Our field crews spray small and terraced plots that tractors can't reach. They need a battery-powered six-rotor crop spraying drone that folds to ride in a pickup.

1. We will buy 800 a year.
2. It carries 15 L of liquid, 15 kg, and sprays it at 2.5 L/min in all.
3. It flies for 12 minutes on one charge, judged with the tank still full.
4. It runs on the packs that our chargers take: 22.2 V, 17 Ah, 82 x 95 x 235 mm, 2 kg each. You choose how many.
5. Ready to fly with its packs on and the tank empty, it weighs at most 20 kg.
6. In gusts of up to 10 seconds it can lift at least 1.8 times its full take-off weight.
7. Folded, it fits a box 800 x 800 mm and 950 mm high. Crews fold and unfold it without tools.
8. Packs are changed and liquid is refilled between flights without tools. Neither job may get in the way of the other. Our filling spout is 80 mm across.
9. The pilot can change droplet size in flight, without swapping parts.
10. It carries two satellite receivers with compasses, each 76 mm across and 14 mm high. They stand at least 350 mm apart and above the packs.
11. It works in air up to 40 °C, in dust, light rain and drifting pesticide, and lands on rough ground. The whole loaded aircraft may come down on one foot without bending it.
12. A crew can replace a broken arm or rotor in the field with hand tools.
13. Parts and assembly cost at most 2,500 US dollars each, without packs.

---

**1. What each rotor must lift**
At the brief's limits the aircraft takes off at 20 + 15 = 35 kg, or 343 N. Hover asks 57 N of each rotor, and the gust reserve 343 x 1.8 / 6 = 103 N. I choose a motor and propeller rated at 120 N. That load also sizes the arms. The second load case is 343 N on one foot.

**2. Propellers between the battery and the box**
The propellers are 29 inch, 736 mm across. With rotors 770 mm from the centre and from each other, 34 mm is left between tips.
- With the same gap, a 34 inch propeller needs arms 128 mm longer. Folded, the aircraft would stand 964 mm high, over the limit.
- A 24 inch propeller needs about a fifth more hover power, which the packs can't spare.

I estimate loaded hover at 4 kW for a budgeted 32.5 kg, or 667 W and 53 N a rotor. At 2,800 rpm that is at most 667 / 293 = 2.3 N m, against a rating of 2.8. Full thrust scales this by 120 / 53 to about 5.2 N m, the motor's peak. The motor drives the propeller directly and runs on two 6901 ball bearings.

**3. Two packs, in series**
Two packs in series give 44.4 V, so 4 kW draws 90 A. In parallel they would have to give 180 A, and every arm's lead would carry twice the current. They hold 755 Wh, which lasts 11.3 minutes at 4 kW and misses the target. Four packs would reach it, but at 17.5 + 4 = 21.5 kg the aircraft breaks the mass limit. I keep two, because a sortie empties the tank in six minutes and the load falls as it does. But the time is judged with a full tank, so before release a third pack must join the series, with motors and electronics rated and insulated for 18 x 4.2 = 76 V, and the aircraft without packs must come down from the counted 19.8 - 4 = 15.8 kg to 14 kg. The model has none of these changes yet: it still shows two packs and the heavier aircraft. Still to be worked out are where the 1.8 kg comes off and how the third pack is held. Side by side, three packs are 3 x 82 = 246 mm wide, but where the straps pass through the deck the round hatch is only 224 mm wide. At the full 35 kg, three packs last 11.3 x 3 / 2 x (32.5 / 35)^1.5 = 15.2 minutes until flat.

**4. Arms that thrust holds shut**
Arms that fold sideways would lie along the hub. Each reaches 578 mm beyond its pivot, so its end would stand about 500 mm from the centre, over 1,000 mm across. The arms therefore fold down.

Each pivot lies 24 mm below the tube's axis, so thrust presses the joint closed. At full thrust the moment is 120 N x 511 mm = 61 N m. Two M5 stop screws take it, 39.5 mm above the pivot, with 0.78 kN each. The 6 mm pin sees about 27 MPa in double shear.

The latch only holds the arm up against its weight and jolts. A hook and an over-centre lever preload it with about 200 N, set at assembly by the stop screws. No tool is needed to open it.

**5. Laminate where carbon would cost too much**
The cost limit decides the plates and tubes: phenolic laminate, not carbon. Two 2.5 mm plates stand 46 mm apart, with a bracket at each corner. An arm puts 66 N m into its bracket's screws, which is 1.37 kN in each plate, or about 340 N on each of the four lower M3 screws.

The arm tube is 35 mm outside with a 1.5 mm wall. Where it leaves the sleeve it bends under 120 N x 438 mm = 53 N m, which gives 41 MPa. Whether the laminate lasts at that, damp and at 40 °C, is to be shown by a fatigue test before release; if it doesn't, the wall must be thicker. The price is stiffness. With a modulus of about 7 GPa, the rotor rises some 22 mm at full thrust. Flight control has to be tested with that.

**6. Pods that clamp, cool and stand**
Each motor sits on a two-part pod that grips the tube. At 4,800 of each half a year, die-casting pays for its dies. It asks for a parting face on the tube's axis, 4 degrees of draft on the body and thin walls. The lower half is the finned heat sink of the speed controller. Its nose rim reaches past the lamp and carries the folded aircraft.

**7. A tank under the packs, filled from behind**
The tank is centred below the hub, and the packs lie on top. The tank's spout brings the filler out behind the hub, with a 92 mm mouth for the 80 mm hose spout. Crews can fill and change packs at the same time. A filler in the tank's top would lie under the deck.

The tank is rotationally moulded in polyethylene. At 800 a year its simple mould suits the cost limit better than a blow mould. Its even 2 mm wall is too thin for threads, so bought necks are welded in.

**8. Droplets set by speed**
Pressure nozzles tie droplet size to flow and need swapping. Two spinning cones let the motor's speed set the droplets. They hang under the side rotors, 1,530 mm apart, in the downwash. At 13,000 rpm the 72 mm rim moves at 49 m/s. Throwing off 1.25 L/min takes 0.0208 kg/s x 49 x 0.036 = 0.037 N m, against a rated 0.045. The stalks fold inward before the arms do.

**9. Legs for a one-footed landing**
The legs are 20 x 2 mm aluminium tube, upright beside the tank and then bent outward. With 343 N on a foot 215 mm out, the tube sees 159 MPa, and about 200 MPa where two screw holes weaken it at the clamp. Both are below the yield of 6061-T6, at least 240 MPa, but only under the standing weight. A landing shock of 240 / 200 = 1.2 times that weight bends the leg, so the shock must be worked out from the landing speed and the tube strengthened to suit. Rails tie the legs together, and the rear one carries the pump. The tank stands on the corner clamps. One corner clamp, turned over, serves both hands.

**10. Leads and hoses through moving joints**
Power leads run inside the arm tubes and through the hinge faces. A loose coil gives over 50 mm, of which folding takes 40. A 12 mm suction hose feeds a pump rated at 3.5 L/min. Two 8 mm hoses run beside the side arms. A 250 A fuse sits in the link between the packs.

**Making**
- Routed phenolic laminate: plates, walls, cover.
- Sawn tube: arms, stalks, rails.
- Milled 6061: sleeves, levers, blade hubs, clamps. Brackets and stalk mounts start as extrusions.
- Turned 6061: atomizer housings, cones, mast bases. Each cone is balanced with its disc.
- Injection moulding: caps, lenses, spray discs.
- Bought: motors, speed controllers, blades, pump, fittings, flight electronics, packs and fasteners.

**Assembly and service**
1. Screw brackets, posts and leg sockets to the lower plate, then fit the power board, flight controller and radio.
2. Build the cradle with legs, pump and tank, and bolt it under the hub.
3. Stand the walls and close the deck.
4. Build each arm aside, pin it to its bracket and set its latch.
5. Fit the masts. Through the hatch, plug in the arm leads and fit the spray board, then close the cover.
6. Fit propellers and packs.

To change an arm, take off the packs and the cover, unclip and unplug its leads and draw the hinge pin. For the two front arms the spray board comes out first. On a side arm, free the hose too.

**Check**
1. Volume: the processes suit 800 a year.
2. Payload: met, 15 L stands 42 mm below the filler neck. Flow: to be tested at the atomizers; the pump is rated at 3.5 L/min.
3. Flight time: missed, 11.3 minutes to flat packs, and less with a reserve or at the higher mass in line 5.
4. Packs: met, two on the deck. How far the 2 mm hatch cover sags under three in a hard climb is to be tested, as the flight controller is 8.5 mm below it.
5. Mass: 17.5 kg by budget. A count piece by piece comes nearer 19.8 kg, so it is to be weighed. The third pack makes that 21.8 kg, a miss until the 1.8 kg in section 3 comes off.
6. Lift: 720 / 343 = 2.1 times, to be tested down to nearly flat packs: full thrust at 4,200 rpm needs over 4,200 / 100 = 42 V at the motors. Two nearly flat packs may not give that, but with the third pack in section 3 there is enough: 18 x 3.3 = 59 V at 3.3 V a cell. Six motors at their peak draw 324 A, so after 20 seconds the controller holds them to 250 A.
7. Folded size: met, about 721 x 709 x 836 mm. No tools are needed, but the pods reach 72 mm below the feet, so the crew must lift the aircraft to fold the arms fully.
8. Turnaround: met, by straps, plugs and a screw cap.
9. Droplet size: adjustable by motor speed; the range is to be tested.
10. Receivers: met, 434 mm apart and about 100 mm above the packs.
11. Environment: sealing and heat are to be tested. The leg bears the standing foot load at about 200 MPa, but landing shock is not yet worked out; its socket and the lower plate above it are to be tested.
12. Field repair: met for blades and for a whole arm with its motor, with hexagon keys and spanners. A motor alone has no plug of its own, so the arm is changed with it.
13. Cost: not costed; parts and assembly must be priced against the 2,500 dollars before release. Laminate in place of carbon, cast pods and shared clamps serve it.

There is no main switch. Pulling the battery plugs cuts the drives, but they lie inside the ring of rotors. The pilot must therefore first stop all rotors and cones by radio, which disarms the motors. If the radio fails, nothing else stops them from a safe distance, so landing and disarming by itself on a lost link must be set up and tested.

**Open point**
- Reserve: the buyer has to say what charge must be left after 12 minutes.

design.py (build123d, millimetres) builds the pieces and their assembly, and ends with product, the parts list, where each made piece names the folder of its shop programs. Its other words: bodies: what moves as one, the first standing still; joins: how the copies of a body hold; joints: a tree, each at 0 in the pose drawn; stops: copies that meet at the end of a range; cables: drawn only; order: each copy with the way it comes from, and how far; show: about six seconds of the product at work; carries: the load of its use; yearly: how many are made in a year; spec: the ratings, loads, sizes and flows of such a product; drives: what moves each axis; tools: tool points with their payload; balances: it walks, flies, swims or balances. Part 1 of 4:

FILE: design.py
"""Folding 15 L crop spraying hexacopter. The front is -y; the filler, pump and battery plugs are at the rear."""

from functools import cache
from math import asin, cos, degrees, hypot, radians, sin, tan

from build123d import *


# ---------------------------------------------------------------- layout
ARMS = 6
ARM_Z = 530  # height of the arm axes
MOTOR_R = 770  # centre to rotor shaft
HINGE_R = 266  # centre to the stop face of the arm hinge
SIDE_ARMS = (0, 3)  # these carry the masts and the atomizers
ROTOR_ANGLES = (88, 116, 63, 88, 90, 90)
PITCH = {2: 0.4, 2.5: 0.45, 3: 0.5, 4: 0.7, 5: 0.8, 8: 1.25, 12: 1.75}
CLEAR = {2: 2.4, 3: 3.4, 4: 4.5, 5: 5.5}
SINK_D, SMALL_SINK_D = 6.72, 4.48  # countersinks for ISO 10642 M3 and M2
TUBE_SCREW, TUBE_SCREW_HOLE = 2.5, 2.7  # pins a tube in its socket, and ends flush with the tube's bore
WASHER_T, WASHER_FITTED = 1.5, 1.2  # rubber washers, for friction and sealing, are squeezed by a fifth
WASHER_RECESS, WASHER_GRIP, FORK_LEAD_IN = 1, 0.2, 1  # a friction washer is captive in a recess, and its fork slides on over it
FORK_PLAY = WASHER_FITTED - WASHER_RECESS
LEAD_IN = 0.5

# ---------------------------------------------------------------- hub
PLATE_T, HUB_INSIDE, DECK_Z = 2.5, 46, 550
CEILING_Z = DECK_Z - PLATE_T
FLOOR_Z = CEILING_Z - HUB_INSIDE
BELLY_Z = FLOOR_Z - PLATE_T
WALL_T, WALL_R, WALL_L = 2, 222, 205
TAB_W, TAB_AT, TAB_ROOT, TAB_SLOT = 20, 36, 1.6, (26, 2.3)
HATCH_D, COVER_D, COVER_GAP, COVER_GASKET_D, COVER_GASKET_T = 250, 290, 1, 288, 1.5
COVER_T, SPACER_D = 2, 6
COVER_Z = DECK_Z + COVER_GAP + COVER_T
COVER_SCREWS, COVER_SCREW_R, WALL_POST_R, POST_D, POST_THREAD = 8, 135, 210, 7, 9
GROMMET_AT, GROMMET_D, GROMMET_BORE = (176, 121), 14, 5.5  # the plugs pass the hole, and a slit grommet closes it
MAST_LEAD_AT, MAST_LEAD_D, RECEIVER_LEAD_D = (245, -8.5), 9, 3
STATUS_LAMP, STATUS_Z, STATUS_HOLE_X, STATUS_HOLE_D = (30, 9, 28), 532, 9, 5

# ---------------------------------------------------------------- arm hinge, from the stop face on the arm's axis
BRACKET_W, BRACKET_L, BRACKET_HEAD, CHEEK_T = 44, 79, 14, 6
BRACKET_TOP, BRACKET_BOTTOM = DECK_Z - ARM_Z, BELLY_Z - ARM_Z
PLATE_PLAY = 0.3  # between a bracket's head and the plates' cut corners, so that the countersunk screws alone place it
BRACKET_SCREWS_X, BRACKET_THREAD = (-74, -49, -24), 7.5
CHEEK_Y = (BRACKET_W - CHEEK_T) / 2
CHEEK_WINDOW = (17, 36, 4.5)  # length, height, corner
BRACKET_RECESS = (5, 28, 1.5)  # the upright groove in each side: width, height, depth
CABLE_BORE, FORK_W, CABLE_CHAMFER = 26, 20, 1
FACE_NOTCH, FACE_NOTCH_Z = (12, 3, 2), 16.5  # the T over the cable bore: length, width, depth
PIVOT = (-7, -24)
PIVOT_D, PIVOT_L, PIVOT_HEAD, PIVOT_SUNK = 6, 35, (10, 4.5), 1  # shoulder screw ISO 7379 6 x 35, M5; its shoulder lies in both cheeks
PIVOT_SEAT, PIVOT_THREAD = PIVOT_SUNK + PIVOT_L + 0.2, 9.5
REAMING_STOCK, REAMER_RUN_OUT = 0.2, 0.6
BUSH_D, BUSH_L, BUSH_FLANGE = 8, 8, (12, 1)
TONGUE_W, TONGUE_R = 17.8, 6.5
FLANGE_T, FLANGE_TOP, FLANGE_BOTTOM = 9, 20.5, -30.5
SLEEVE_D, SLEEVE_L, SLEEVE_FLOOR = 40, 66, 5
PINCH_X, PINCH_Z, PINCH_R, PINCH_W = (25, 56), -24, 4.5, 14
KEEL_Z, KEEL_R, ROOT_R, SPOT_FACE = -20.5, 10.5, 4.2, 6
SLIT_W, SLIT_SAW, SLIT_FROM = 1.5, 40, (29, -36)
TUBE_SCREW_X, SLEEVE_THROAT = 33, 30
STOP_SCREWS = ((17, 15.5), (-17, 15.5))  # two M5 set screws in the flange take up the latch's play
STOP_PROUD = 0.04  # drawn just bearing; at assembly they are turned in to about 0.15, until the lever shuts with 60 N, which takes up all play and loads the hook with about 200 N
HOOK_PIN, LEVER_PIN = (-8, 27), (19, 27)
LATCH_HOLE, LATCH_PIN_HEAD, LATCH_PIN_THREAD = 4, (7, 3), 7  # reamed for shoulder screws 4 x 25, M3
HOOK_W, HOOK_CENTRE, HOOK_R, HOOK_THROAT, HOOK_EYE_R = 12, (4.5, 33), 16, 6.5, 4.5
HOOK_HEEL_R = LEVER_PIN[1] - SLEEVE_D / 2  # the outer eye lies on the sleeve, which holds the hook level while the lever shuts
LATCH_W, LATCH_GAP, LUG_R = 25, 12.4, 5
LEVER_GAP, LEVER_WASHER = HOOK_W + 2 * FORK_PLAY, (9, 5.3)
NOSE_R, NOSE_REACH, OVER_CENTRE = 3, 8, 8  # the lever's nose stands 8 degrees past the line of the pins; passing it springs the hook 0.11 more
NOSE = (-NOSE_REACH * cos(radians(OVER_CENTRE)), NOSE_REACH * sin(radians(OVER_CENTRE)))
LIP_TOP, LIP_RELIEF = 32.5, 4.5
LEVER_TAIL = [(0, -5), (12, -7), (20, -7), (29, 4), (43, 10), (43, 13), (31, 12), (20, 5), (0, 5)]
LEVER_BLEND, LEVER_TIP_R = 10, 1.2
LEVER_FORK = 12
LEVER_OPEN, HOOK_CLEAR, HOOK_OPEN, HOOK_AT_MAST = 45, 60, 114, 88

# ---------------------------------------------------------------- arm tube and pod, the pod from the rotor shaft on the arm's axis
TUBE_D, TUBE_WALL = 35, 1.5
SLEEVE_BORE = TUBE_D + 0.15  # the largest stock tube slides home, past the end of the slit
CLAMP_FROM, TUBE_END = -107, -50
TUBE_L = MOTOR_R + TUBE_END - HINGE_R - SLEEVE_FLOOR
POD_SCREW_X, DRAIN_X, DRAIN_D = -68, -80, 7
POD_R, POD_WALL, POD_DEPTH, POD_TOP, POD_DRAFT = 47, 1.8, 22.5, 10, 4
POD_NOSE, POD_NOSE_W, POD_NOSE_TOP, POD_EDGE = 63, 50, 4, 8
POD_FLARE, POD_FLANGE, POD_LID_T, CLAMP_GAP = -76, 3, 2.2, 0.5
POD_THROAT, GATE_LAND = [(-40.6, 27), (-24, 35.5)], 7
FIN_H, FIN_T, FIN_PITCH, FIN_DRAFT = 3, 3, 5.5, 2
POD_SCREWS = [(x, s * y) for x, y in ((-96, 23.5), (-86, 23.5), (48, 25)) for s in (1, -1)]
POD_LUG_R, POD_LUG_UP, POD_LUG_DOWN, POD_THREAD, NOSE_SCREW_SEAT = 4.6, 7.5, 9, 10, 4
STALK_X, STALK_SCREW_Y, STALK_PAD_Z, STALK_THREAD = -5, 27, POD_DEPTH, 6  # the pads are level with the fins, on which the mount leans
ESC, ESC_X = (56, 40, 11), 2
LENS_W, LENS_H, LENS_X, LENS_L, LENS_WALL = 40, 16, 54, 10, 1.6
LENS_FLUTES, LENS_FLUTE = 5, (6.5, 1.6, 0.4)  # pitch, width, depth
POD_RIM, POD_RIM_W = 67, 48  # the rim round the lens stands beyond it, and bears the folded aircraft
LAMP_STOP_Y, LAMP_STOP, NOSE_DRAIN = 20.5, (1.4, 8), (59, 3)
LAMP_BOARD = (37.5, 14, 1.6)

# ---------------------------------------------------------------- motor 8120, from its seat
MOTOR_D, MOTOR_H, MOTOR_PCD, MOTOR_PILOT, MOTOR_LEAD_X, MOTOR_LEAD_D = 88, 44, 44, 20, 24, 7
SLOTS, POLES, STACK_D, STACK_H, STACK_Z = 36, 40, 81, 20, 14
YOKE_D, TOOTH_W, AIR_GAP, MAGNET_T = 57, 2.4, 0.4, 1.4
FLUX_RING_Z, BELL_GROOVE = (10.8, 36.5), 0.8  # the ends of the steel ring behind the magnets; the depth of the groove under the bell's rim
MOTOR_BEARING, BEARING_Z, TOWER_D = (12, 24, 6), (7, 30), 30  # 6901
PROP_PCD, PROP_PILOT, PILOT_DEPTH = 30, 8, 3

# ---------------------------------------------------------------- propeller, from the top of the bell
BLADE_PIVOT, BLADE_ROOT_D, BLADE_ROOT_T, BLADE_WASHER = 31, 24, 9, (21, 8.2, 1)
BLADE_PIN_D, BLADE_PIN_HEAD, BLADE_PIN_THREAD = 8, (11, 1.5), 13.5
BLADE_PIN_PRESS, BLADE_PIN_PLAY, BLADE_HOLE = 0.04, 0.04, 8.05
BLADE_SPRING, BLADE_SPRING_GAP = (16, 8.4, 0.5), 0.7  # wave washer DIN 137 M8, which sets the blade's friction
HUB_T, HUB_W, HUB_DISC, HUB_POST_D, HUB_POST_X, STRAP_T = 6, 21, 40, 7.5, 14.5, 3
HUB_POST_H, HUB_THREAD, BLADE_SWING = BLADE_ROOT_T + 2 * BLADE_WASHER[2] + BLADE_SPRING_GAP, 8.5, (-111, 123)
BLADE_PIN_L = HUB_T + HUB_POST_H + STRAP_T
STRAP_WAIST, STRAP_BLEND = (24, 15), 10
HUB_SCREWS = [(sx * PROP_PCD / 2 * cos(radians(60)), sy * PROP_PCD / 2 * sin(radians(60))) for sx in (1, -1) for sy in (1, -1)]
BLADE_ROWS = [  # from the pivot, leading edge, chord, twist, thickness
    (4, 9, 18, 0, 8), (16, 10, 21, 2, 8), (32, 13, 35, 11, 7), (50, 16, 53, 17, 6), (72, 18, 62, 17, 5.5), (110, 18, 61, 15, 5),
    (170, 17, 53, 12, 4.2), (240, 15, 42, 9.5, 3.3), (290, 13, 34, 8, 2.6), (322, 11, 27, 7, 2), (337, 8, 10, 7, 1.2)]

# ---------------------------------------------------------------- legs and cradle
LEG_AT, LEG_D, LEG_WALL, LEG_SPLAY, LEG_BEND, LEG_BEND_R, KNEE_Z = (150, 143), 20, 2, 41, 54, 80, 168
FOOT_D, FOOT_NECK, FOOT_PLUG = 24, 13, 20
KNEE_TANGENT = LEG_BEND_R * tan(radians(LEG_BEND / 2))
LEG_UPRIGHT = BELLY_Z - KNEE_Z - KNEE_TANGENT
KNEE_TO_FOOT = (KNEE_Z - FOOT_D / 2) / cos(radians(LEG_BEND))
LEG_SLANT = KNEE_TO_FOOT - KNEE_TANGENT - FOOT_NECK
SOCKET_D, SOCKET_L, SOCKET_FLANGE, SOCKET_PCD, LEG_BOLT_Z, TUBE_FIT = 25, 26, (41, 5), 33, 15, 0.1
RAIL_D, RAIL_WALL, RAIL_Z, RAIL_SET_BACK = 18, 1, 272, 16
CORNER_H, CORNER_W, CORNER_L, CORNER_D, RAIL_SCREW_AT = 23, 23, 33, 27, 25
CORNER_LUG, CORNER_SCREW_Y = (13, 23), 18  # width and reach of the pinch lug
LEG_PIN_Z, LEG_PIN_HOLE = BELLY_Z - RAIL_Z, 3.2  # a screw in each corner clamp enters the leg here, and sets its height and splay

# ---------------------------------------------------------------- tank
TANK_W, TANK_L, TANK_TOP, TANK_WALL = 320, 304, 493, 2
TANK_PAD, BELLY_PAD, BELLY_PAD_AT, PAD_CORNER = (20, CORNER_W, 3), (40, 30, 10), (110, 55), 3  # rubber under the tank, foam over it
TANK_BOTTOM = RAIL_Z + CORNER_H / 2 + TANK_PAD[2]
TANK_TOP_R, TANK_BOTTOM_R, TANK_NOTCH, TANK_NOTCH_R, TANK_EDGE_R, TANK_ROOT_R = 20, 10, (137, 128), 10, 6, 3
TANK_ARCH_R, TANK_ARCH_Z = 50, 448  # the rounded upper corners of its two ends
SUMP_Y, SUMP_Z, SUMP_TOP, SUMP_FOOT, SUMP_NECK_D, SUMP_NECK_H, SUMP_MOUTH = -86, 240, 250, 76, 60, 22, 50
FILLER_Y, FILLER_Z, SPOUT_W, SPOUT_CHIN, SPOUT_ROOT = 315, 464, 126, 420, 300
FILLER_NECK_D, FILLER_NECK_H, FILLER_MOUTH, NECK_SPIGOT = 102, 23, 92, 2
CAP_WALL, CAP_SKIRT, CAP_DRAFT, CAP_RIBS, CAP_GASKET_T, CAP_SEAL, VENT_D = 2.5, 23, 0.5, 24, 2, 1.7, 5
SUMP_CAP_BOWL, SUMP_CAP_FLAT, OUTLET_X, SENSOR_X, PORT_THREAD = 13, 56, 4, -15, 11
SUMP_PORTS = ((OUTLET_X, 12), (SENSOR_X, 8))
GASKET_GRIP, VENT_X = 0.4, 20
CAP_PITCH, CAP_THREAD, CAP_RELIEF = 3, 20, 5  # M102 x 3 and M60 x 3
CAP_ENTRY = (0.4, 3)  # play and depth of the plain mouth of each cap, which passes over the neck below its thread
CAP_THREAD_DEPTH, CAP_LAND = 0.54 * CAP_PITCH, 1  # the gasket lies on a raised land
FILLER_CROWN = CAP_LAND + CAP_WALL
TANK_STRAP_X, TANK_STRAP_W, TANK_STRAP_BACK, WEBBING_T = 76, 18, 11, 1.2

# ---------------------------------------------------------------- pump and plumbing
PUMP_AT = (15, 160, 222)  # where motor and head meet
PUMP_MOTOR, PUMP_HEAD, PUMP_SWITCH = (56, 99), (62, 63), (44, 20)  # across, long
PUMP_FEET_X, PUMP_FEET_Y, PUMP_FOOT_TOP, PUMP_PORT_X, PUMP_PORT_L = (17, 79), 35, 31, -48, 44
PUMP_TIE_AT, PUMP_TIE_SEAT, SWITCH_SCREWS, SWITCH_SEAT = 24, -34.5, (16, -16), 6
DAMPER = (11, 4.2, 3)
PUMP_CLAMP_W, PUMP_CLAMP_D, PUMP_BAR_T, PUMP_SLIT, PUMP_PINCH_Y, PUMP_LUG_TOP = 10, 22, 6, 3.2, 15.5, 4
SUCTION_D, DELIVERY_D, TEE_X, TEE_D, TEE_L = 12, 8, -28, 15, 40
STRAINER_L, ELBOW_DROP, ELBOW_D, METER_L, FITTING_L, COLLET_L = 46, 34, 21, 56, 26, 7
STRAINER_D, STRAINER_HEAD = 19, 6
PUMP_COVER = (46, 40, 7)

# ---------------------------------------------------------------- stalk and atomizer, from the stalk's stop face on its axis
STALK_TOP = -50  # under the arm's axis
STALK_D, STALK_WALL, STALK_SOCKET_D, STALK_SOCKET_L, STALK_SEAT = 18, 1, 21, 29, 8
STALK_PIVOT_X, STALK_EYE_R, STALK_TONGUE, STALK_BODY, STALK_HOLLOW, STALK_PAD = -17, 6.5, 10, 22, 12, 24
STALK_PIVOT_HOLE, STALK_FORK_R, STALK_WASHER = 5.1, 2.7, (11, 6.4)
STALK_PLATE, STALK_BOLT, STALK_FOLD = (28, 66, 5), 12, 92
NECK_TOP, NECK_BOTTOM, SHOULDER_Z, HOUSING_BOTTOM, HOUSING_D, HOUSING_WALL = -208, -248, -264, -288, 62, 2
STALK_L = -STALK_SEAT - NECK_TOP + 2 * STALK_BOLT
HOUSING_GROOVES, ATOMIZER_FLOOR_T, FLOOR_PLAY, FLOOR_LEAD_IN = (-276, -282), 4, 0.1, 0.3
THROAT_D, THROAT_WEB = 15, 2  # a web under the stalk keeps what runs down it off the motor
FLOOR_LIFT, FLOOR_THREAD = 0.8, 4.6
FEED_X, FEED_D, FEED_WALL, FEED_TOP, FEED_BOTTOM = -20, 6, 0.5, -236, -299
M8_D, M8_SOCKET, M8_PLUG = 8, (-262, -242), (11, 24, 6)  # the atomizer's sealed connector: the socket's ends; the plug across, long, engaged
VALVE_D, VALVE_L, VALVE_SOCKET = 13, 36, 12
DISC_D, DISC_BORE, DISC_T, DISC_RIM, DISC_TOP, VANE_H, VANES, DISC_PCD, DISC_THREAD = 76, 49, 3, 1, -291, 2, 24, 59, 4.5
CONE_TOP = DISC_TOP - DISC_T - VANE_H
CONE_D, CONE_TIP_D, CONE_H, CONE_MOUTH, CONE_FLOOR = 72, 40, 28, 52, 8
CONE_HEX_L, DISC_LUG = 4, (5, 1.5)  # over the hexagon the floor is bored to centre on the spindle; three lugs centre the disc in the mouth
V_RING = (11, 3)
SPINDLE_D, SPINDLE_HEX, SPRAY_MOTOR, SPRAY_MOTOR_PCD = 7, 5, (27, 19), 19

# ---------------------------------------------------------------- batteries, masts and electronics
BATTERY, BATTERY_AT, BATTERY_R, BATTERY_PAD = (82, 235, 95), (42.5, -5), 9, (54, 72, 17, 2)
BATTERY_STRAP_Y, BATTERY_STRAP_W, STRAP_SLOT_W = 56, 22, 3.2
STRAP_SLOT_X = BATTERY_AT[0] + (BATTERY[0] + STRAP_SLOT_W) / 2
TUNNEL, TUNNEL_RIM, TUNNEL_DEPTH = (181, 33), 3, 1.7
PLUGS_X, PLUG_Y, PLUG_D, PLUG_UP, PLUG_DOWN, PLUG_L = (50, 25, -25, -50), 178, 17, 17, 10, 22
PLUG_THREAD, PLUG_HOLE, BULLET_D, BULLET_L, SHROUD_L = 12, 12.2, 10, 12, 15  # the sockets' barrels are M12 x 1
PLUS_NOSE, MINUS_NOSE, MAIN_LEAD_D = 14.6, 13.4, 8.5  # the noses differ, so that a pack's two plugs don't fit each other
MAST_X = HINGE_R + BRACKET_SCREWS_X[1]
MAST_D, MAST_H, MAST_FOOT, MAST_COLLAR, MAST_SEAT = 5, 200, (45, 3), (16, 42), 22
MAST_CUP, MAST_CUP_SEAT, RECEIVER, RECEIVER_BOSS = (40, 14), 9, (76, 14), (7, 4)
MAST_GROOVE = (14, 1.5, 0.6)  # height, width, depth
POWER_BOARD_AF, POWER_BOARD_T, BOARD_LIFT, BOARD_HOLE = 136, 2, 6, 3.2
BOARD_Z = FLOOR_Z + BOARD_LIFT
STACK_BOLTS, TRAY, TRAY_LIFT = (56, 64), (68, 76, 2), 12
MAIN_PADS, LEAD_HOLE = (13, 56), 5.5  # on the power board, for the battery leads
BRANCH_AT, AVIONICS_AT = (-57, -33), (57, 33)  # its fused plugs for the spray board and for the power module
ARM_SOCKET, ARM_SOCKET_R, ARM_PLUG_L = (18, 16, 8.4), 58, 16  # XT60PW
SOCKET_PINS, SOCKET_PIN_HOLE = ((2, 3.6), (2, -3.6)), 2.7
ARM_LEAD_D, CLIP_R, CLIP_W, CLIP_T, CLIP_STUD = 8, 99, 10, 1, 12  # a clip behind each arm plug takes the pull of folding
CONTROLLER, PAD_PLAN, CONTROLLER_PAD = (46, 56, 16), (42, 52, 4), 3
PORT, PORT_PITCH = (9, 4.5, 5), 13  # the flight controller's keyed sockets: width, height, depth
POWER_MODULE, POWER_MODULE_R, CURRENT_SENSOR, CURRENT_SENSOR_Y = (40, 28, 12), 104, (22, 8, 23), 122
SPRAY_BOARD, SPRAY_BOARD_Y, SPRAY_LIFT = (122, 62, 1.6), -75, 20  # under the hatch, over the two front arm plugs
SPRAY_BOLTS, SPRAY_Z = [(s * x, y) for x, y in ((57, 24), (30, -26)) for s in (1, -1)], FLOOR_Z + SPRAY_LIFT
SPRAY_PLUGS = {"supply": (-42, 22), "controller": (42, 25), "pump": (54, 8), "atomizer 1": (44, -25), "atomizer 2": (-44, -25), "level": (-55, -3), "flow": (-55, 10)}
RADIO, RADIO_AT = (52, 34, 14), (140, -78)
FUSE_HOLDER, FUSE_Y, LINK_Z = (72, 24, 22), 98, FLOOR_Z + 12  # in the link between the two packs
SLACK_FROM, SLACK_STEP, SLACK_STEPS, SLACK_R = 330, 24, 14, 12  # the cables' loose coil in each arm tube, by quarter turns
TIE_W, TIE_T, LEAD_D, ARM_TIES, STALK_TIES = 3.6, 1, 3.5, (350, 490, 625), (-75, -160)

UP = (Align.CENTER, Align.CENTER, Align.MIN)
DOWN = (Align.CENTER, Align.CENTER, Align.MAX)
CUT = Mode.SUBTRACT


# ================================================================ sketches and holes that many pieces share
def polar(r, angle):
    return r * cos(radians(angle)), r * sin(radians(angle))


def ring_of(r, count, start=0):
    return [polar(r, start + 360 * k / count) for k in range(count)]


def corners(x, y):
    return [(x, y), (-x, y), (-x, -y), (x, -y)]


def on_corners(points):
    """Points that are given beside the first arm, repeated at all six."""
    return [tuple(Vector(p).rotate(Axis.Z, 60 * i))[:2] for i in range(ARMS) for p in points]


def outline(points, plane=Plane.XY):
    with BuildSketch(plane) as sketch:
        with BuildLine():
            Polyline(*points, close=True)
        make_face()
    return sketch.sketch


def turned(points):
    """A half section (radius, height), to revolve about Z."""
    return outline(points, Plane.XZ)


def facing(origin, way):
    return Location(Plane(origin=origin, z_dir=way))


def bore(d, depth):
    Cylinder(d / 2, depth, align=DOWN, mode=CUT)


def tapped(d, depth):
    """A blind thread, drilled three pitches deeper."""
    bore(d, depth)
    bore(d - PITCH[d], depth + 3 * PITCH[d])


def lead_in(d, size=LEAD_IN):
    Cone(d / 2, d / 2 + size, size, align=DOWN, mode=CUT)


def washer_recesses(washer, *faces):
    with Locations(*faces):
        bore(washer[0] - WASHER_GRIP, WASHER_RECESS)


def countersunk(depth):
    bore(CLEAR[3], depth)
    Cone(CLEAR[3] / 2, SINK_D / 2, (SINK_D - CLEAR[3]) / 2, align=DOWN, mode=CUT)


def ring(outside, inside, height):
    with BuildPart() as part:
        Cylinder(outside / 2, height, align=UP)
        Cylinder(inside / 2, height, align=UP, mode=CUT)
    return part.part


# ================================================================ hub
BRACKET_SCREWS = [(HINGE_R + x, s * CHEEK_Y) for x in BRACKET_SCREWS_X for s in (1, -1)]
BELLY_SCREWS = BRACKET_SCREWS[:2] + BRACKET_SCREWS[4:]
WALL_POSTS, COVER_POSTS = ring_of(WALL_POST_R, ARMS, 30), ring_of(COVER_SCREW_R, COVER_SCREWS)
LEG_ANGLES = (LEG_SPLAY, 180 - LEG_SPLAY, 180 + LEG_SPLAY, -LEG_SPLAY)
SOCKET_SCREWS = [(x + u, y + v) for (x, y), a in zip(corners(*LEG_AT), LEG_ANGLES) for u, v in ring_of(SOCKET_PCD / 2, 3, a + 180)]
STACK_HOLES = corners(STACK_BOLTS[0] / 2, STACK_BOLTS[1] / 2)
SPRAY_HOLES = [(x, y + SPRAY_BOARD_Y) for x, y in SPRAY_BOLTS]
CLIP_SIDES = (-1, -1, 1, 1, -1, 1)  # the side of each arm's lead on which its clip is bolted
CLIP_HOLES = [tuple(Vector(CLIP_R, s * CLIP_STUD).rotate(Axis.Z, 60 * i))[:2] for i, s in enumerate(CLIP_SIDES)]
STATUS_HOLE = (-STATUS_HOLE_X, STATUS_Z - FLOOR_Z - HUB_INSIDE / 2)
MAST_LEADS = [MAST_LEAD_AT, (-MAST_LEAD_AT[0], MAST_LEAD_AT[1])]


def hub_plan():
    """The hexagon with its corners cut for the brackets, and the slots for the walls' tabs."""
    corner = HINGE_R - BRACKET_HEAD - PLATE_PLAY
    with BuildSketch() as plan:
        Polygon(*on_corners([(corner, -BRACKET_W / 2), (corner, BRACKET_W / 2)]), align=None)
        with PolarLocations(WALL_R + WALL_T / 2, ARMS, 30), Locations((0, TAB_AT), (0, -TAB_AT)):
            SlotOverall(*TAB_SLOT, rotation=90, mode=CUT)
    return plan.sketch


def make_lower_plate():
    with BuildPart() as plate:
        extrude(hub_plan(), PLATE_T)
        with BuildSketch():
            with Locations([(s * TANK_STRAP_X, (TANK_L + WEBBING_T) / 2 + y) for s in (1, -1) for y in (0, TANK_STRAP_BACK)]):
                SlotCenterToCenter(TANK_STRAP_W, STRAP_SLOT_W)
            with Locations(corners(*GROMMET_AT)):
                Circle(GROMMET_D / 2)
            with Locations(SOCKET_SCREWS):
                Circle(CLEAR[3] / 2)
        extrude(amount=PLATE_T, mode=CUT)
        with Locations([facing(p, (0, 0, -1)) for p in on_corners(BELLY_SCREWS) + WALL_POSTS + COVER_POSTS + STACK_HOLES + SPRAY_HOLES + CLIP_HOLES]):
            countersunk(PLATE_T)
    return plate.part


def make_upper_plate():
    with BuildPart() as plate:
        extrude(hub_plan(), PLATE_T)
        with Locations((0, 0, PLATE_T)):
            bore(HATCH_D, PLATE_T)
            with Locations([(x, PLUG_Y) for x in PLUGS_X]):
                bore(PLUG_HOLE, PLATE_T)
            with Locations(MAST_LEADS):
                bore(MAST_LEAD_D, PLATE_T)
            with Locations(COVER_POSTS):
                bore(CLEAR[3], PLATE_T)
            with Locations(on_corners(BRACKET_SCREWS) + WALL_POSTS):
                countersunk(PLATE_T)
    return plate.part


def make_deck_cover():
    with BuildPart() as cover:
        with BuildSketch():
            Circle(COVER_D / 2)
            with GridLocations(STRAP_SLOT_X, 2 * BATTERY_STRAP_Y, 3, 2):
                SlotCenterToCenter(BATTERY_STRAP_W, STRAP_SLOT_W, rotation=90, mode=CUT)
        extrude(amount=COVER_T)
        with Locations((0, 0, COVER_T)), Locations(COVER_POSTS):
            countersunk(COVER_T)
    return cover.part


def make_strap_tunnel():
    # Bonded under a row of the cover's slots, so that the straps pass and water doesn't
    with BuildPart() as tunnel:
        with BuildSketch():
            RectangleRounded(*TUNNEL, 5)
        extrude(amount=PLATE_T)
        with BuildSketch(Plane.XY.offset(PLATE_T)):
            RectangleRounded(*(size - 2 * TUNNEL_RIM for size in TUNNEL), 2.2)
        extrude(amount=-TUNNEL_DEPTH, mode=CUT)
    return tunnel.part


def make_cover_gasket():
    # Squeezed by a third; the cover's screws draw down on shims that stand in its holes
    with BuildPart() as gasket:
        with BuildSketch():
            Circle(COVER_GASKET_D / 2)
            Circle(HATCH_D / 2, mode=CUT)
            with Locations(COVER_POSTS):
                Circle(SPACER_D / 2 + 0.1, mode=CUT)
        extrude(amount=COVER_GASKET_T)
    return gasket.part


def make_side_wall():
    with BuildPart() as wall:
        with BuildSketch() as plan:
            Rectangle(WALL_L, HUB_INSIDE)
            with Locations((TAB_AT, 0), (-TAB_AT, 0)):
                Rectangle(TAB_W, HUB_INSIDE + 2 * PLATE_T)
            fillet([v for v in plan.vertices() if abs(v.X) < WALL_L / 2 - 1 and abs(v.Y) < HUB_INSIDE / 2 + 1], TAB_ROOT)
        extrude(amount=WALL_T)
    return wall.part


def make_rear_wall():
    with BuildPart() as wall:
        add(make_side_wall())
        with Locations((*STATUS_HOLE, WALL_T)):
            bore(STATUS_HOLE_D, WALL_T)
    return wall.part


def make_hub_post():
    with BuildPart() as post:
        Cylinder(POST_D / 2, HUB_INSIDE, align=UP)
        chamfer(post.edges().filter_by(GeomType.CIRCLE), LEAD_IN)
        with Locations(facing((0, 0, HUB_INSIDE), (0, 0, 1)), facing((0, 0, 0), (0, 0, -1))):
            tapped(3, POST_THREAD)
    return post.part


def make_controller_tray():
    with BuildPart() as tray:
        with BuildSketch():
            RectangleRounded(*TRAY[:2], 6)
            with Locations(STACK_HOLES):
                Circle(CLEAR[3] / 2, mode=CUT)
        extrude(amount=TRAY[2])
    return tray.part


def make_grommet(d=GROMMET_D, bore_d=GROMMET_BORE):
    neck, lip, hole = d / 2, 0.6 * d, bore_d / 2
    with BuildPart() as grommet:
        revolve(turned([(hole, -1.5), (lip, -1.5), (lip, 0), (neck, 0), (neck, PLATE_T), (lip, PLATE_T), (lip, PLATE_T + 1.5), (hole, PLATE_T + 1.5)]), Axis.Z)
    return grommet.part


def make_drain_bush():
    # It guards the atomizer's lead in the drain hole of a side pod
    neck, lip, hole, length = DRAIN_D / 2 + 0.1, DRAIN_D / 2 + 1, LEAD_D / 2 + 0.5, CLAMP_R - TUBE_D / 2 + TUBE_WALL + 1
    with BuildPart() as bush:
        revolve(turned([(hole, 1.5), (lip, 1.5), (lip, 0), (neck, 0), (neck, 0.5 - length), (neck - 0.5, -length), (hole, -length)]), Axis.Z)
    return bush.part


# ================================================================ arm hinge and latch
WINDOWS_X = [(a + b) / 2 for a, b in zip(BRACKET_SCREWS_X, BRACKET_SCREWS_X[1:])]
WINDOW_Z = FLOOR_Z + HUB_INSIDE / 2 - ARM_Z
RECESS_AT = (-BRACKET_HEAD + 3, -2)
POCKET_R = 8
LIP_SEAT = (LEVER_PIN[0] - NOSE_REACH, LEVER_PIN[1] + NOSE[1])


def make_hinge_bracket():
    with BuildPart() as bracket:
        with BuildSketch(Plane.XZ) as side:
            with Locations((-BRACKET_HEAD / 2, (BRACKET_TOP + BRACKET_BOTTOM) / 2)):
                Rectangle(BRACKET_HEAD, BRACKET_TOP - BRACKET_BOTTOM)
            fillet(side.vertices().group_by(Axis.X)[-1].sort_by(Axis.Y)[0], -PIVOT[0])
            with Locations((-(BRACKET_L + BRACKET_HEAD) / 2, WINDOW_Z)):
                Rectangle(BRACKET_L - BRACKET_HEAD, HUB_INSIDE)
            with Locations([(x, WINDOW_Z) for x in WINDOWS_X]):
                RectangleRounded(*CHEEK_WINDOW, mode=CUT)
        extrude(amount=BRACKET_W / 2, both=True)
        with BuildSketch(Plane.XZ):  # the lugs for the hook
            with Locations(HOOK_PIN):
                Circle(LUG_R)
                Rectangle(2 * LUG_R, HOOK_PIN[1] - BRACKET_TOP, align=(Align.CENTER, Align.MAX))
        extrude(amount=LATCH_W / 2, both=True)
        with Locations((HOOK_PIN[0], 0, BRACKET_TOP)):
            Box(3 * LUG_R, LATCH_GAP, 3 * LUG_R, align=UP, mode=CUT)
        with BuildSketch():  # the room between the cheeks
            with Locations((-BRACKET_HEAD - BRACKET_L / 2, 0)):
                RectangleRounded(BRACKET_L, BRACKET_W - 2 * CHEEK_T, POCKET_R)
        extrude(amount=HUB_INSIDE, both=True, mode=CUT)
        with BuildSketch(Plane.YZ):  # the cable bore, which runs out into the fork
            Circle(CABLE_BORE / 2)
            Rectangle(FORK_W, HUB_INSIDE, align=(Align.CENTER, Align.MAX))
        extrude(amount=-BRACKET_HEAD - POCKET_R, mode=CUT)
        with Locations(facing((0, 0, 0), (1, 0, 0))):
            lead_in(CABLE_BORE, CABLE_CHAMFER)
        with BuildSketch(Plane.YZ), Locations((0, FACE_NOTCH_Z)):
            SlotOverall(*FACE_NOTCH[:2])
            Rectangle(FACE_NOTCH[1], FACE_NOTCH_Z, align=(Align.CENTER, Align.MAX))
        extrude(amount=-FACE_NOTCH[2], mode=CUT)
        for side in (1, -1):
            with BuildSketch(Plane.XZ.offset(side * BRACKET_W / 2)), Locations(RECESS_AT):
                SlotOverall(BRACKET_RECESS[1], BRACKET_RECESS[0], rotation=90)
            extrude(amount=-side * BRACKET_RECESS[2], mode=CUT)
        with Locations(facing((PIVOT[0], -BRACKET_W / 2, PIVOT[1]), (0, -1, 0))):
            bore(5, BRACKET_W)
            bore(PIVOT_D - REAMING_STOCK, PIVOT_SEAT + REAMER_RUN_OUT)
            bore(PIVOT_D, PIVOT_SEAT)
            bore(PIVOT_HEAD[0] + 0.5, PIVOT_SUNK)
        with Locations(facing((HOOK_PIN[0], -LATCH_W / 2, HOOK_PIN[1]), (0, -1, 0))):
            bore(LATCH_HOLE, LATCH_W)
        with Locations([facing((x - HINGE_R, y, CEILING_Z - ARM_Z), (0, 0, 1)) for x, y in BRACKET_SCREWS], [facing((x - HINGE_R, y, FLOOR_Z - ARM_Z), (0, 0, -1)) for x, y in BELLY_SCREWS]):
            tapped(3, BRACKET_THREAD)
    return bracket.part


def make_arm_sleeve():
    with BuildPart() as sleeve:
        with BuildSketch(Plane.YZ) as section:
            Circle(SLEEVE_D / 2)
            Rectangle(PINCH_W, -FLANGE_BOTTOM - 1, align=(Align.CENTER, Align.MAX))
            fillet([v for v in section.vertices() if PINCH_Z < v.Y < -1], KEEL_R)
        extrude(amount=SLEEVE_L)
        with BuildSketch(Plane.XZ) as gaps:  # they leave two pinch lugs on the keel
            with Locations((FLANGE_T, KEEL_Z)):
                Rectangle(SLEEVE_L, SLEEVE_D / 2, align=(Align.MIN, Align.MAX))
            with Locations([(x, PINCH_Z) for x in PINCH_X]):
                Circle(PINCH_R, mode=CUT)
            fillet(gaps.vertices().group_by(Axis.Y)[-1].sort_by(Axis.X)[:-1], ROOT_R)
        extrude(amount=SLEEVE_D / 2, both=True, mode=CUT)
        with BuildSketch(Plane.YZ) as flange:
            with Locations((0, FLANGE_TOP)):
                RectangleRounded(BRACKET_W, FLANGE_TOP - FLANGE_BOTTOM, 3, align=(Align.CENTER, Align.MAX))
                Rectangle(LATCH_W, LIP_TOP - FLANGE_TOP, align=(Align.CENTER, Align.MIN))
            fillet([v for v in flange.vertices().group_by(Axis.Y)[-2] if abs(v.X) < LATCH_W / 2 + 1], ROOT_R)
        extrude(amount=FLANGE_T)
        with BuildSketch(Plane.XZ), Locations(PIVOT):  # the tongue
            Circle(TONGUE_R)
            Rectangle(-PIVOT[0], 2 * TONGUE_R, align=(Align.MIN, Align.CENTER))
            Circle(BUSH_D / 2, mode=CUT)
        extrude(amount=TONGUE_W / 2, both=True)
        with BuildSketch(Plane.XZ):  # the groove in the lip, in which the lever's noses seat
            SlotCenterPoint((LIP_SEAT[0], LIP_SEAT[1] - LIP_RELIEF / 2), LIP_SEAT, 2 * NOSE_R)
        extrude(amount=BRACKET_W / 2, both=True, mode=CUT)
        with Locations(facing((SLEEVE_L, 0, 0), (1, 0, 0))):
            bore(SLEEVE_BORE, SLEEVE_L - SLEEVE_FLOOR)
            bore(SLEEVE_THROAT, SLEEVE_L)
            lead_in(SLEEVE_BORE)
        with Locations(facing((0, 0, 0), (-1, 0, 0))):
            lead_in(SLEEVE_THROAT, CABLE_CHAMFER)
        with BuildSketch(Plane.XZ):  # the slit runs out as the saw leaves it
            SlotCenterPoint((SLEEVE_L, SLIT_FROM[1]), SLIT_FROM, SLIT_SAW)
        extrude(amount=SLIT_W / 2, both=True, mode=CUT)
        with Locations([facing((x, -PINCH_W / 2, PINCH_Z), (0, -1, 0)) for x in PINCH_X]):
            bore(3, PINCH_W + 2)
            bore(CLEAR[3], PINCH_W / 2)
            Cylinder(SPOT_FACE / 2, 3, align=UP, mode=CUT)
        with Locations(facing((TUBE_SCREW_X, -SLEEVE_D / 2, 0), (0, -1, 0))):
            bore(TUBE_SCREW, SLEEVE_D)
        with Locations([facing((FLANGE_T, y, z), (1, 0, 0)) for y, z in STOP_SCREWS]):
            bore(5, FLANGE_T)
    return sleeve.part


def make_latch_hook():
    """An arch from the pin on the bracket over the sleeve's lip to the lever's pin. It lies in its own XY."""
    with BuildPart() as hook:
        with BuildSketch():
            with Locations(HOOK_CENTRE):
                Circle(HOOK_R)
            with Locations((HOOK_CENTRE[0], HOOK_PIN[1])):
                Rectangle(3 * HOOK_R, HOOK_R, align=(Align.CENTER, Align.MAX), mode=CUT)
            with Locations(HOOK_CENTRE):
                Circle(HOOK_THROAT, mode=CUT)
                Rectangle(2 * HOOK_THROAT, HOOK_R, align=(Align.CENTER, Align.MAX), mode=CUT)
            for pin, r in ((HOOK_PIN, HOOK_EYE_R), (LEVER_PIN, HOOK_HEEL_R)):
                with Locations(pin):
                    Circle(r)
                    Circle(LATCH_HOLE / 2, mode=CUT)
        extrude(amount=HOOK_W / 2, both=True)
        washer_recesses(LEVER_WASHER, *(facing((*LEVER_PIN, s * HOOK_W / 2), (0, 0, s)) for s in (1, -1)))
    return hook.part


def make_latch_lever():
    """Forked round the hook and two friction washers. Its two noses seat behind the lip, and its belly stops on the sleeve just past centre."""
    with BuildPart() as lever:
        with BuildSketch() as tail:
            Polygon(*LEVER_TAIL, align=None)
            fillet([v for v in tail.vertices() if (v.X, v.Y) in (LEVER_TAIL[3], *LEVER_TAIL[6:8])], LEVER_BLEND)
            fillet(tail.vertices().group_by(Axis.X)[-1], LEVER_TIP_R)
        with BuildSketch():
            with BuildLine():
                CenterArc((0, 0), LUG_R, 0, 360)
                CenterArc(NOSE, NOSE_R, 0, 360)
            make_hull()
        extrude(amount=LATCH_W / 2, both=True)
        Hole(LATCH_HOLE / 2)
        with BuildSketch(Plane.XZ):
            with Locations((LEVER_FORK - LATCH_W, 0)):
                RectangleRounded(2 * LATCH_W, LEVER_GAP, 3.5)
            tip, mouth = -NOSE_REACH - NOSE_R, LEVER_GAP / 2 + FORK_LEAD_IN
            Polygon((tip, mouth), (tip, -mouth), (tip + 3 * FORK_LEAD_IN, -LEVER_GAP / 2), (tip + 3 * FORK_LEAD_IN, LEVER_GAP / 2), align=None)
        extrude(amount=LATCH_W, both=True, mode=CUT)
    return lever.part


def shoulder_screw(d, length, head, thread_l):
    with BuildPart() as pin:
        Cylinder(head[0] / 2, head[1], align=UP)
        Cylinder(d / 2 - 0.015, length, align=DOWN)
        Cylinder((d - 1) / 2, length + thread_l, align=DOWN)
        extrude(hex_key(d / 2, head[1]), -0.4 * d, mode=CUT)
    return pin.part


def make_hinge_pin():
    return shoulder_screw(PIVOT_D, PIVOT_L, PIVOT_HEAD, PIVOT_THREAD)


def make_latch_pin():
    return shoulder_screw(LATCH_HOLE, LATCH_W, LATCH_PIN_HEAD, LATCH_PIN_THREAD)


def make_hinge_bush():
    # Pressed into the tongue, and kept there by its flange in the fork
    with BuildPart() as bush:
        Cylinder(BUSH_FLANGE[0] / 2, BUSH_FLANGE[1], align=UP)
        Cylinder(BUSH_D / 2 + 0.04, BUSH_L - BUSH_FLANGE[1], align=DOWN)
        Hole(PIVOT_D / 2 + 0.015)
    return bush.part


TUBE_FROM = HINGE_R + SLEEVE_FLOOR


def make_arm_tube():
    with BuildPart() as tube:
        with BuildSketch(Plane.YZ):
            Circle(TUBE_D / 2)
            Circle(TUBE_D / 2 - TUBE_WALL, mode=CUT)
        extrude(amount=TUBE_L)
        with Locations(facing((TUBE_SCREW_X - SLEEVE_FLOOR, -TUBE_D / 2, 0), (0, -1, 0))):
            bore(TUBE_SCREW_HOLE, TUBE_D)
        with Locations((MOTOR_R + POD_SCREW_X - TUBE_FROM, 0, TUBE_D / 2)):
            bore(TUBE_SCREW_HOLE, TUBE_D / 2)
        with Locations((MOTOR_R + DRAIN_X - TUBE_FROM, 0, 0)):
            bore(DRAIN_D, TUBE_D / 2)
    return tube.part


# ================================================================ pod; each half is built upward from the parting face
CLAMP_R = TUBE_D / 2 + 2.5
TUB_DEPTH = POD_DEPTH - FIN_H
POD_PLAN = [(POD_FLARE, CLAMP_R + 1.5), (-60, CLAMP_R + 3.5), (-44, 30), (-27, 38)]  # the flare from the clamp to the round body
FIN_STATIONS = [POD_FLARE + 3 + k * FIN_PITCH for k in range(21)]
CLAMP_RIBS = [FIN_STATIONS[0] - k * FIN_PITCH for k in range(1, 6)]
STALK_SCREWS = [(STALK_X, s * STALK_SCREW_Y) for s in (1, -1)]
MOTOR_SCREWS = ring_of(MOTOR_PCD / 2, 4, 45)


def lean(depth, draft=POD_DRAFT):
    return depth * tan(radians(draft))


def both_sides(points):
    return [(x, -y) for x, y in points] + points[::-1]


def drafted(points, height, draft=POD_DRAFT):
    """A prism on a plan in the parting face, which narrows away from it."""
    with BuildPart() as prism:
        extrude(outline(both_sides(points)), height, taper=draft)
    return prism.part


def nose_plan(side_inset, end_inset):
    return [(19, POD_R - 5 - side_inset), (POD_NOSE - end_inset, POD_NOSE_W / 2 + 1 - side_inset)]


def half_width(x):
    """Of the pod's outline in the parting face."""
    lines = [*zip(POD_PLAN, POD_PLAN[1:]), nose_plan(0, 0)]
    return max([y0 + (y1 - y0) * (x - x0) / (x1 - x0) for (x0, y0), (x1, y1) in lines if x0 <= x <= x1] + [max(POD_R**2 - x**2, 0) ** 0.5])


def trough(r, x0, x1):
    """Half a cylinder about the tube, with drafted ends."""
    with BuildPart() as half:
        with BuildSketch(Plane.YZ.offset(x0)):
            Circle(r)
        extrude(amount=x1 - x0)
        extrude(outline([(x0, 0), (x1, 0), (x1 - lean(r + 1), r + 1), (x0 + lean(r + 1), r + 1)], Plane.XZ), r + 1, both=True, mode=Mode.INTERSECT)
    return half.part


def fin(x, height, slope, corner):
    """A cooling fin across the arm, as wide as the pod is there."""
    half, slim = max(half_width(x), CLAMP_R + 1.2) - 0.6, FIN_T / 2 - lean(height + 1, FIN_DRAFT)
    with BuildPart() as blade:
        with BuildSketch(Plane.YZ.offset(x)) as profile:
            Trapezoid(2 * half, height, 90 - slope, align=(Align.CENTER, Align.MIN))
            fillet(profile.vertices().group_by(Axis.Y)[-1], corner)
        extrude(amount=FIN_T, both=True)
        extrude(outline([(x - FIN_T / 2, 0), (x + FIN_T / 2, 0), (x + slim, height + 1), (x - slim, height + 1)], Plane.XZ), POD_R, both=True, mode=Mode.INTERSECT)
    return blade.part


def gate_land():
    return drafted([(-GATE_LAND - 0.5, POD_R + 0.02), (GATE_LAND + 0.5, POD_R + 0.02)], POD_FLANGE - 0.2, 1)


def lens_rim(height):
    return drafted([(LENS_X, POD_RIM_W / 2 + 1), (POD_RIM, POD_RIM_W / 2)], height)


def pod_flange():
    with BuildPart() as flange:
        add([drafted(POD_PLAN, POD_FLANGE), gate_land()])
        add(drafted(nose_plan(0, 0), POD_FLANGE))
        Cone(POD_R, POD_R - lean(POD_FLANGE), POD_FLANGE, align=UP)
    return flange.part


def pinch_lugs(height):
    (x0, y), (x1, _) = POD_SCREWS[0], POD_SCREWS[2]
    with BuildPart() as lugs:
        with BuildSketch(), Locations(((x0 + x1) / 2, 0)):
            RectangleRounded(x1 - x0 + 2 * POD_LUG_R, 2 * (y + POD_LUG_R), POD_LUG_R - 0.5)
        extrude(amount=height, taper=2)
    return lugs.part


def clamp_room():
    """The tube's seat. Beside it the halves stand apart, so that the screws draw them onto the tube."""
    with BuildPart() as room:
        add(trough(TUBE_D / 2, CLAMP_FROM - 5, TUBE_END + lean(TUBE_D / 2)))
        add(drafted([(CLAMP_FROM - 5, POD_R), (TUBE_END - 2, POD_R)], CLAMP_GAP, 30))
    return room.part

def pod_tub(inset):
    """The lower half's throat, round body and nose, so far inside their outer faces."""
    depth, r = TUB_DEPTH - inset, POD_R - FIN_H - inset
    with BuildPart() as round_body:
        Cone(r, r - lean(depth), depth, align=UP)
        fillet(round_body.edges().filter_by(GeomType.CIRCLE).sort_by(Axis.Z)[-1], POD_EDGE - FIN_H - inset)
    with BuildPart() as throat:
        add(drafted([(x + inset, y - inset) for x, y in POD_THROAT], depth - 0.3))
        fillet(throat.edges().group_by(Axis.Z)[-1].group_by(Axis.X)[1], POD_EDGE - FIN_H - inset)
    with BuildPart() as tub:
        add(drafted(nose_plan(FIN_H + inset - 0.5, inset), depth - 0.3))
        fillet(tub.edges().group_by(Axis.Z)[-1].group_by(Axis.X)[1], POD_EDGE - FIN_H - inset)
        add([round_body.part, throat.part])
    return tub.part


def lens_plan(x, inset=0.0):
    half, height = LENS_W / 2 - inset, LENS_H - 2 * inset
    with BuildSketch(Plane.YZ.offset(x)) as plan:
        with Locations((0, inset)):
            Trapezoid(2 * half, height, 90 - POD_DRAFT, align=(Align.CENTER, Align.MIN))
        fillet(plan.vertices().group_by(Axis.Y)[-1], 3 - inset)
    return plan.sketch


@cache
def pod_lower_skin():
    with BuildPart() as body:
        add([pod_tub(0), trough(CLAMP_R, CLAMP_FROM, -25), pinch_lugs(POD_LUG_DOWN), pod_flange(), lens_rim(TUB_DEPTH - 0.3)])
        with Locations(STALK_SCREWS):  # the pads for the stalk
            Cone(POD_LUG_R + lean(STALK_PAD_Z, 2), POD_LUG_R, STALK_PAD_Z, align=UP)
        with Locations(POD_SCREWS[4:]):
            Cone(POD_LUG_R, POD_LUG_R - lean(13, 2), 13, align=UP)
        add([fin(x, POD_DEPTH - 1.5 * (x < -40), POD_DRAFT, POD_EDGE + 9 * (x < -40)) for x in FIN_STATIONS])
    return body.part


@cache
def pod_lower_room():
    with BuildPart() as room:
        add(pod_tub(POD_WALL))
        with Locations([(x, y, TUB_DEPTH) for x, y in STALK_SCREWS]):
            Cone(POD_LUG_R - 0.5, POD_LUG_R, 8, align=DOWN, mode=CUT)
        with Locations(POD_SCREWS[4:]):
            Cone(POD_LUG_R - 0.6, POD_LUG_R + 0.4, TUB_DEPTH, align=UP, mode=CUT)
        with BuildSketch(), Locations([(LENS_X - LAMP_BOARD[2] - LAMP_STOP[0] / 2 - 0.4, s * LAMP_STOP_Y) for s in (1, -1)]):  # two ribs back the lamp board and the lens
            RectangleRounded(*LAMP_STOP, 0.6)
        extrude(amount=TUB_DEPTH, taper=-1, mode=CUT)
        add([clamp_room(), trough(TUBE_D / 2 - 2, TUBE_END - 5, -25)])
        extrude(lens_plan(LENS_X), POD_RIM + 1 - LENS_X)
    return room.part


def make_pod_lower():
    """The finned heat sink that carries the speed controller, and the lower jaw of the tube clamp."""
    with BuildPart() as pod:
        add(pod_lower_skin())
        add(pod_lower_room(), mode=CUT)
        with Locations([facing(p, (0, 0, -1)) for p in POD_SCREWS]):
            tapped(3, POD_THREAD)
        with Locations([(x, y, STALK_PAD_Z) for x, y in STALK_SCREWS]):
            tapped(4, STALK_THREAD)
        with Locations((DRAIN_X, 0, POD_DEPTH)):
            bore(DRAIN_D, POD_DEPTH)
        with Locations((NOSE_DRAIN[0], 0, POD_DEPTH)):  # the lowest place, level or folded
            bore(NOSE_DRAIN[1], POD_DEPTH - LENS_H)
    return pod.part


def pod_lid(inset):
    """The upper half's motor seat and sloping nose, so far inside their outer faces."""
    top, side = POD_TOP - inset, inset * 1.6
    with BuildPart() as lid:
        add(drafted(nose_plan(side, inset), top))
        extrude(outline([(POD_R - 5, top), (POD_NOSE, POD_NOSE_TOP - inset), (POD_NOSE, top + 1), (POD_R - 5, top + 1)], Plane.XZ), POD_R, both=True, mode=CUT)
        Cone(POD_R - side, POD_R - side - lean(top), top, align=UP)
    return lid.part


@cache
def pod_upper_skin():
    with BuildPart() as skin:
        add([pod_lid(0), trough(CLAMP_R, CLAMP_FROM, -MOTOR_D / 2 - 0.5), drafted([(TUBE_END, 16.5), (-30, 16.5)], POD_TOP - 0.4), pinch_lugs(POD_LUG_UP), drafted(POD_PLAN, POD_FLANGE), gate_land(), lens_rim(POD_FLANGE)])
        add([fin(x, CLAMP_R - 2, 22, 9) for x in FIN_STATIONS[:5]] + [fin(x, CLAMP_R - 2, 10, 9) for x in CLAMP_RIBS])
        with Locations([(x, y, NOSE_SCREW_SEAT) for x, y in POD_SCREWS[4:]]):  # the screw heads' recesses
            Cone(3.2, 3.2 + lean(POD_TOP), POD_TOP, align=UP, mode=CUT)
    return skin.part


@cache
def pod_upper_room():
    with BuildPart() as room:
        add(pod_lid(POD_LID_T))
        with Locations(POD_SCREWS[4:]):
            Cone(POD_LUG_R + 0.4, POD_LUG_R + 0.4 + lean(POD_TOP), POD_TOP, align=UP, mode=CUT)
        add([clamp_room(), drafted([(TUBE_END - 5, 13), (-30, 13)], POD_TOP - 3)])
    return room.part


def make_pod_upper():
    """The motor's seat, and the upper jaw of the tube clamp."""
    with BuildPart() as pod:
        add(pod_upper_skin())
        add(pod_upper_room(), mode=CUT)
        with Locations((0, 0, POD_TOP)):
            bore(MOTOR_PILOT, POD_TOP)
            with Locations(MOTOR_SCREWS):
                bore(CLEAR[4], POD_TOP)
            with Locations((MOTOR_LEAD_X, 0)):
                bore(MOTOR_LEAD_D, POD_TOP)
            with Locations(POD_SCREWS):
                bore(CLEAR[3], POD_TOP)
        with Locations((POD_SCREW_X, 0, CLAMP_R)):
            bore(TUBE_SCREW, CLAMP_R)
    return pod.part


def lens_skin():
    with BuildPart() as skin:
        loft([lens_plan(LENS_X).face(), lens_plan(LENS_X + LENS_L, 0.12).face()])
        pitch, width, depth = LENS_FLUTE
        with BuildSketch(Plane.YZ.offset(LENS_X + LENS_L)), Locations((0, LENS_H / 2)), GridLocations(pitch, 0, LENS_FLUTES, 1):
            SlotOverall(LENS_H - 4, width, rotation=90)
        extrude(amount=-depth, mode=CUT)
    return skin.part


def make_lamp_lens():
    with BuildPart() as lens:
        add(lens_skin())
        loft([lens_plan(LENS_X, LENS_WALL).face(), lens_plan(LENS_X + LENS_L - LENS_WALL - LENS_FLUTE[2], LENS_WALL + 0.2).face()], mode=CUT)
    return lens.part


def make_lamp_board():
    with BuildPart() as board:
        with BuildSketch():
            RectangleRounded(*LAMP_BOARD[:2], 2.5)
        extrude(amount=LAMP_BOARD[2])
    return board.part


def make_speed_controller():
    # Potted on its heat spreader, with two bulk capacitors
    with BuildPart() as esc:
        with BuildSketch():
            RectangleRounded(*ESC[:2], 5)
        extrude(amount=ESC[2])
        with Locations([(-4, s * 9, ESC[2]) for s in (1, -1)]):
            Cylinder(6, 30, rotation=(0, 90, 0))
    return esc.part


# ================================================================ motor
def make_motor_base():
    r, seat, width = MOTOR_D / 2, MOTOR_BEARING[1] / 2, MOTOR_BEARING[2]
    low, high = BEARING_Z
    with BuildPart() as base:
        revolve(turned([(0, -2), (MOTOR_PILOT / 2 - 0.1, -2), (MOTOR_PILOT / 2 - 0.1, 0), (r, 0), (r, 10), (r - 1.5, 10), (r - 1.5, 2), (TOWER_D / 2, 2), (TOWER_D / 2, high + width),
                        (seat, high + width), (seat, high), (seat - 1.5, high), (seat - 1.5, low + width), (seat, low + width), (seat, 0.5), (0, 0.5)]), Axis.Z)
        with BuildSketch(Plane.XY.offset(STACK_Z + 2)):  # the spider that carries the laminations
            Circle(YOKE_D / 2 - 3.5)
            Circle(YOKE_D / 2 - 5, mode=CUT)
            with PolarLocations((TOWER_D / 2 + YOKE_D / 2 - 5) / 2, 6, 30):
                Rectangle(YOKE_D / 2 - TOWER_D / 2 - 3, 2.5)
        extrude(amount=STACK_H - 4)
        with Locations(MOTOR_SCREWS):
            Cylinder(4.5, 9, align=UP)
            Cylinder(2, 9, align=UP, mode=CUT)
        with Locations((MOTOR_LEAD_X, 0, 2)):
            bore(MOTOR_LEAD_D, 2)
    return base.part


def make_motor_stack():
    root, tip = YOKE_D / 2, STACK_D / 2
    tooth = [(root, -TOOTH_W / 2), (tip - 1.4, -TOOTH_W / 2), (tip - 0.1, -2.7), (tip - 0.1, 2.7), (tip - 1.4, TOOTH_W / 2), (root, TOOTH_W / 2)]
    with BuildPart() as stack:
        with BuildSketch(Plane.XY.offset(STACK_Z)):
            Polygon(*[tuple(Vector(p).rotate(Axis.Z, 360 * k / SLOTS))[:2] for k in range(SLOTS) for p in tooth], align=None)
            Circle(root - 3.5, mode=CUT)
        extrude(amount=STACK_H)
    return stack.part


def make_motor_winding():
    inner, outer, head = YOKE_D / 2 + 0.5, STACK_D / 2 - 2, 2.5
    with BuildPart() as winding:
        with BuildSketch(Plane.XY.offset(STACK_Z - head)), PolarLocations(0, SLOTS):
            Polygon((inner, -2.3), (outer, -3), (outer, 3), (inner, 2.3), align=None)
        extrude(amount=STACK_H + 2 * head)
        with BuildSketch(Plane.XY.offset(STACK_Z - head)):  # the wires from coil to coil
            Circle(inner + 2)
            Circle(inner - 1, mode=CUT)
        extrude(amount=head - 0.5)
        add(make_motor_stack(), mode=CUT)
    return winding.part


MAGNET_R, MAGNET_TOP = STACK_D / 2 + AIR_GAP, STACK_Z + STACK_H


def make_motor_bell():
    r, inside, shaft = MOTOR_D / 2, MAGNET_R + MAGNET_T, MOTOR_BEARING[0] / 2
    low, top, rim = BEARING_Z[0], BEARING_Z[1] + MOTOR_BEARING[2], FLUX_RING_Z[1]
    with BuildPart() as bell:
        revolve(turned([(0, low - 3.5), (3.5, low - 3.5), (3.5, low - 1.5), (shaft + 1.5, low - 1.5), (shaft + 1.5, low), (shaft, low), (shaft, top), (shaft + 1.5, top), (shaft + 1.5, top + 1),
                        (20, top + 1), (20, MOTOR_H - 2), (MAGNET_R, MOTOR_H - 6), (MAGNET_R, MAGNET_TOP), (inside, MAGNET_TOP), (inside, rim), (r - BELL_GROOVE, rim),
                        (r + 1, MOTOR_H - 7), (r + 1, MOTOR_H - 4.5), (22, MOTOR_H), (PROP_PILOT / 2 - 0.03, MOTOR_H), (PROP_PILOT / 2 - 0.03, MOTOR_H + 2.5), (0, MOTOR_H + 2.5)]), Axis.Z)
        with Locations([(x, y, MOTOR_H) for x, y in HUB_SCREWS]):
            bore(3, MOTOR_H - top - 1)
    return bell.part


def make_motor_flux_ring():
    """The steel skirt of the bell, bonded on its spigot. It carries the magnets, and closes their flux."""
    r, inside, (bottom, top) = MOTOR_D / 2, MAGNET_R + MAGNET_T, FLUX_RING_Z
    with BuildPart() as skirt:
        revolve(turned([(inside, bottom), (r, bottom), (r, MAGNET_TOP), (r - BELL_GROOVE, MAGNET_TOP + 0.5), (r - BELL_GROOVE, top), (inside, top)]), Axis.Z)
    return skirt.part


def make_motor_magnets():
    with BuildPart() as magnets:
        with BuildSketch(Plane.XY.offset(STACK_Z)):
            Circle(MAGNET_R + MAGNET_T)
            Circle(MAGNET_R, mode=CUT)
            with PolarLocations(MAGNET_R, POLES):
                Rectangle(2 * MAGNET_T - 0.8, 1, mode=CUT)
        extrude(amount=STACK_H)
    return magnets.part


def make_bearing_outer_ring():
    return ring(MOTOR_BEARING[1], 16, MOTOR_BEARING[2])


def make_bearing_inner_ring():
    return ring(15.8, MOTOR_BEARING[0], MOTOR_BEARING[2])
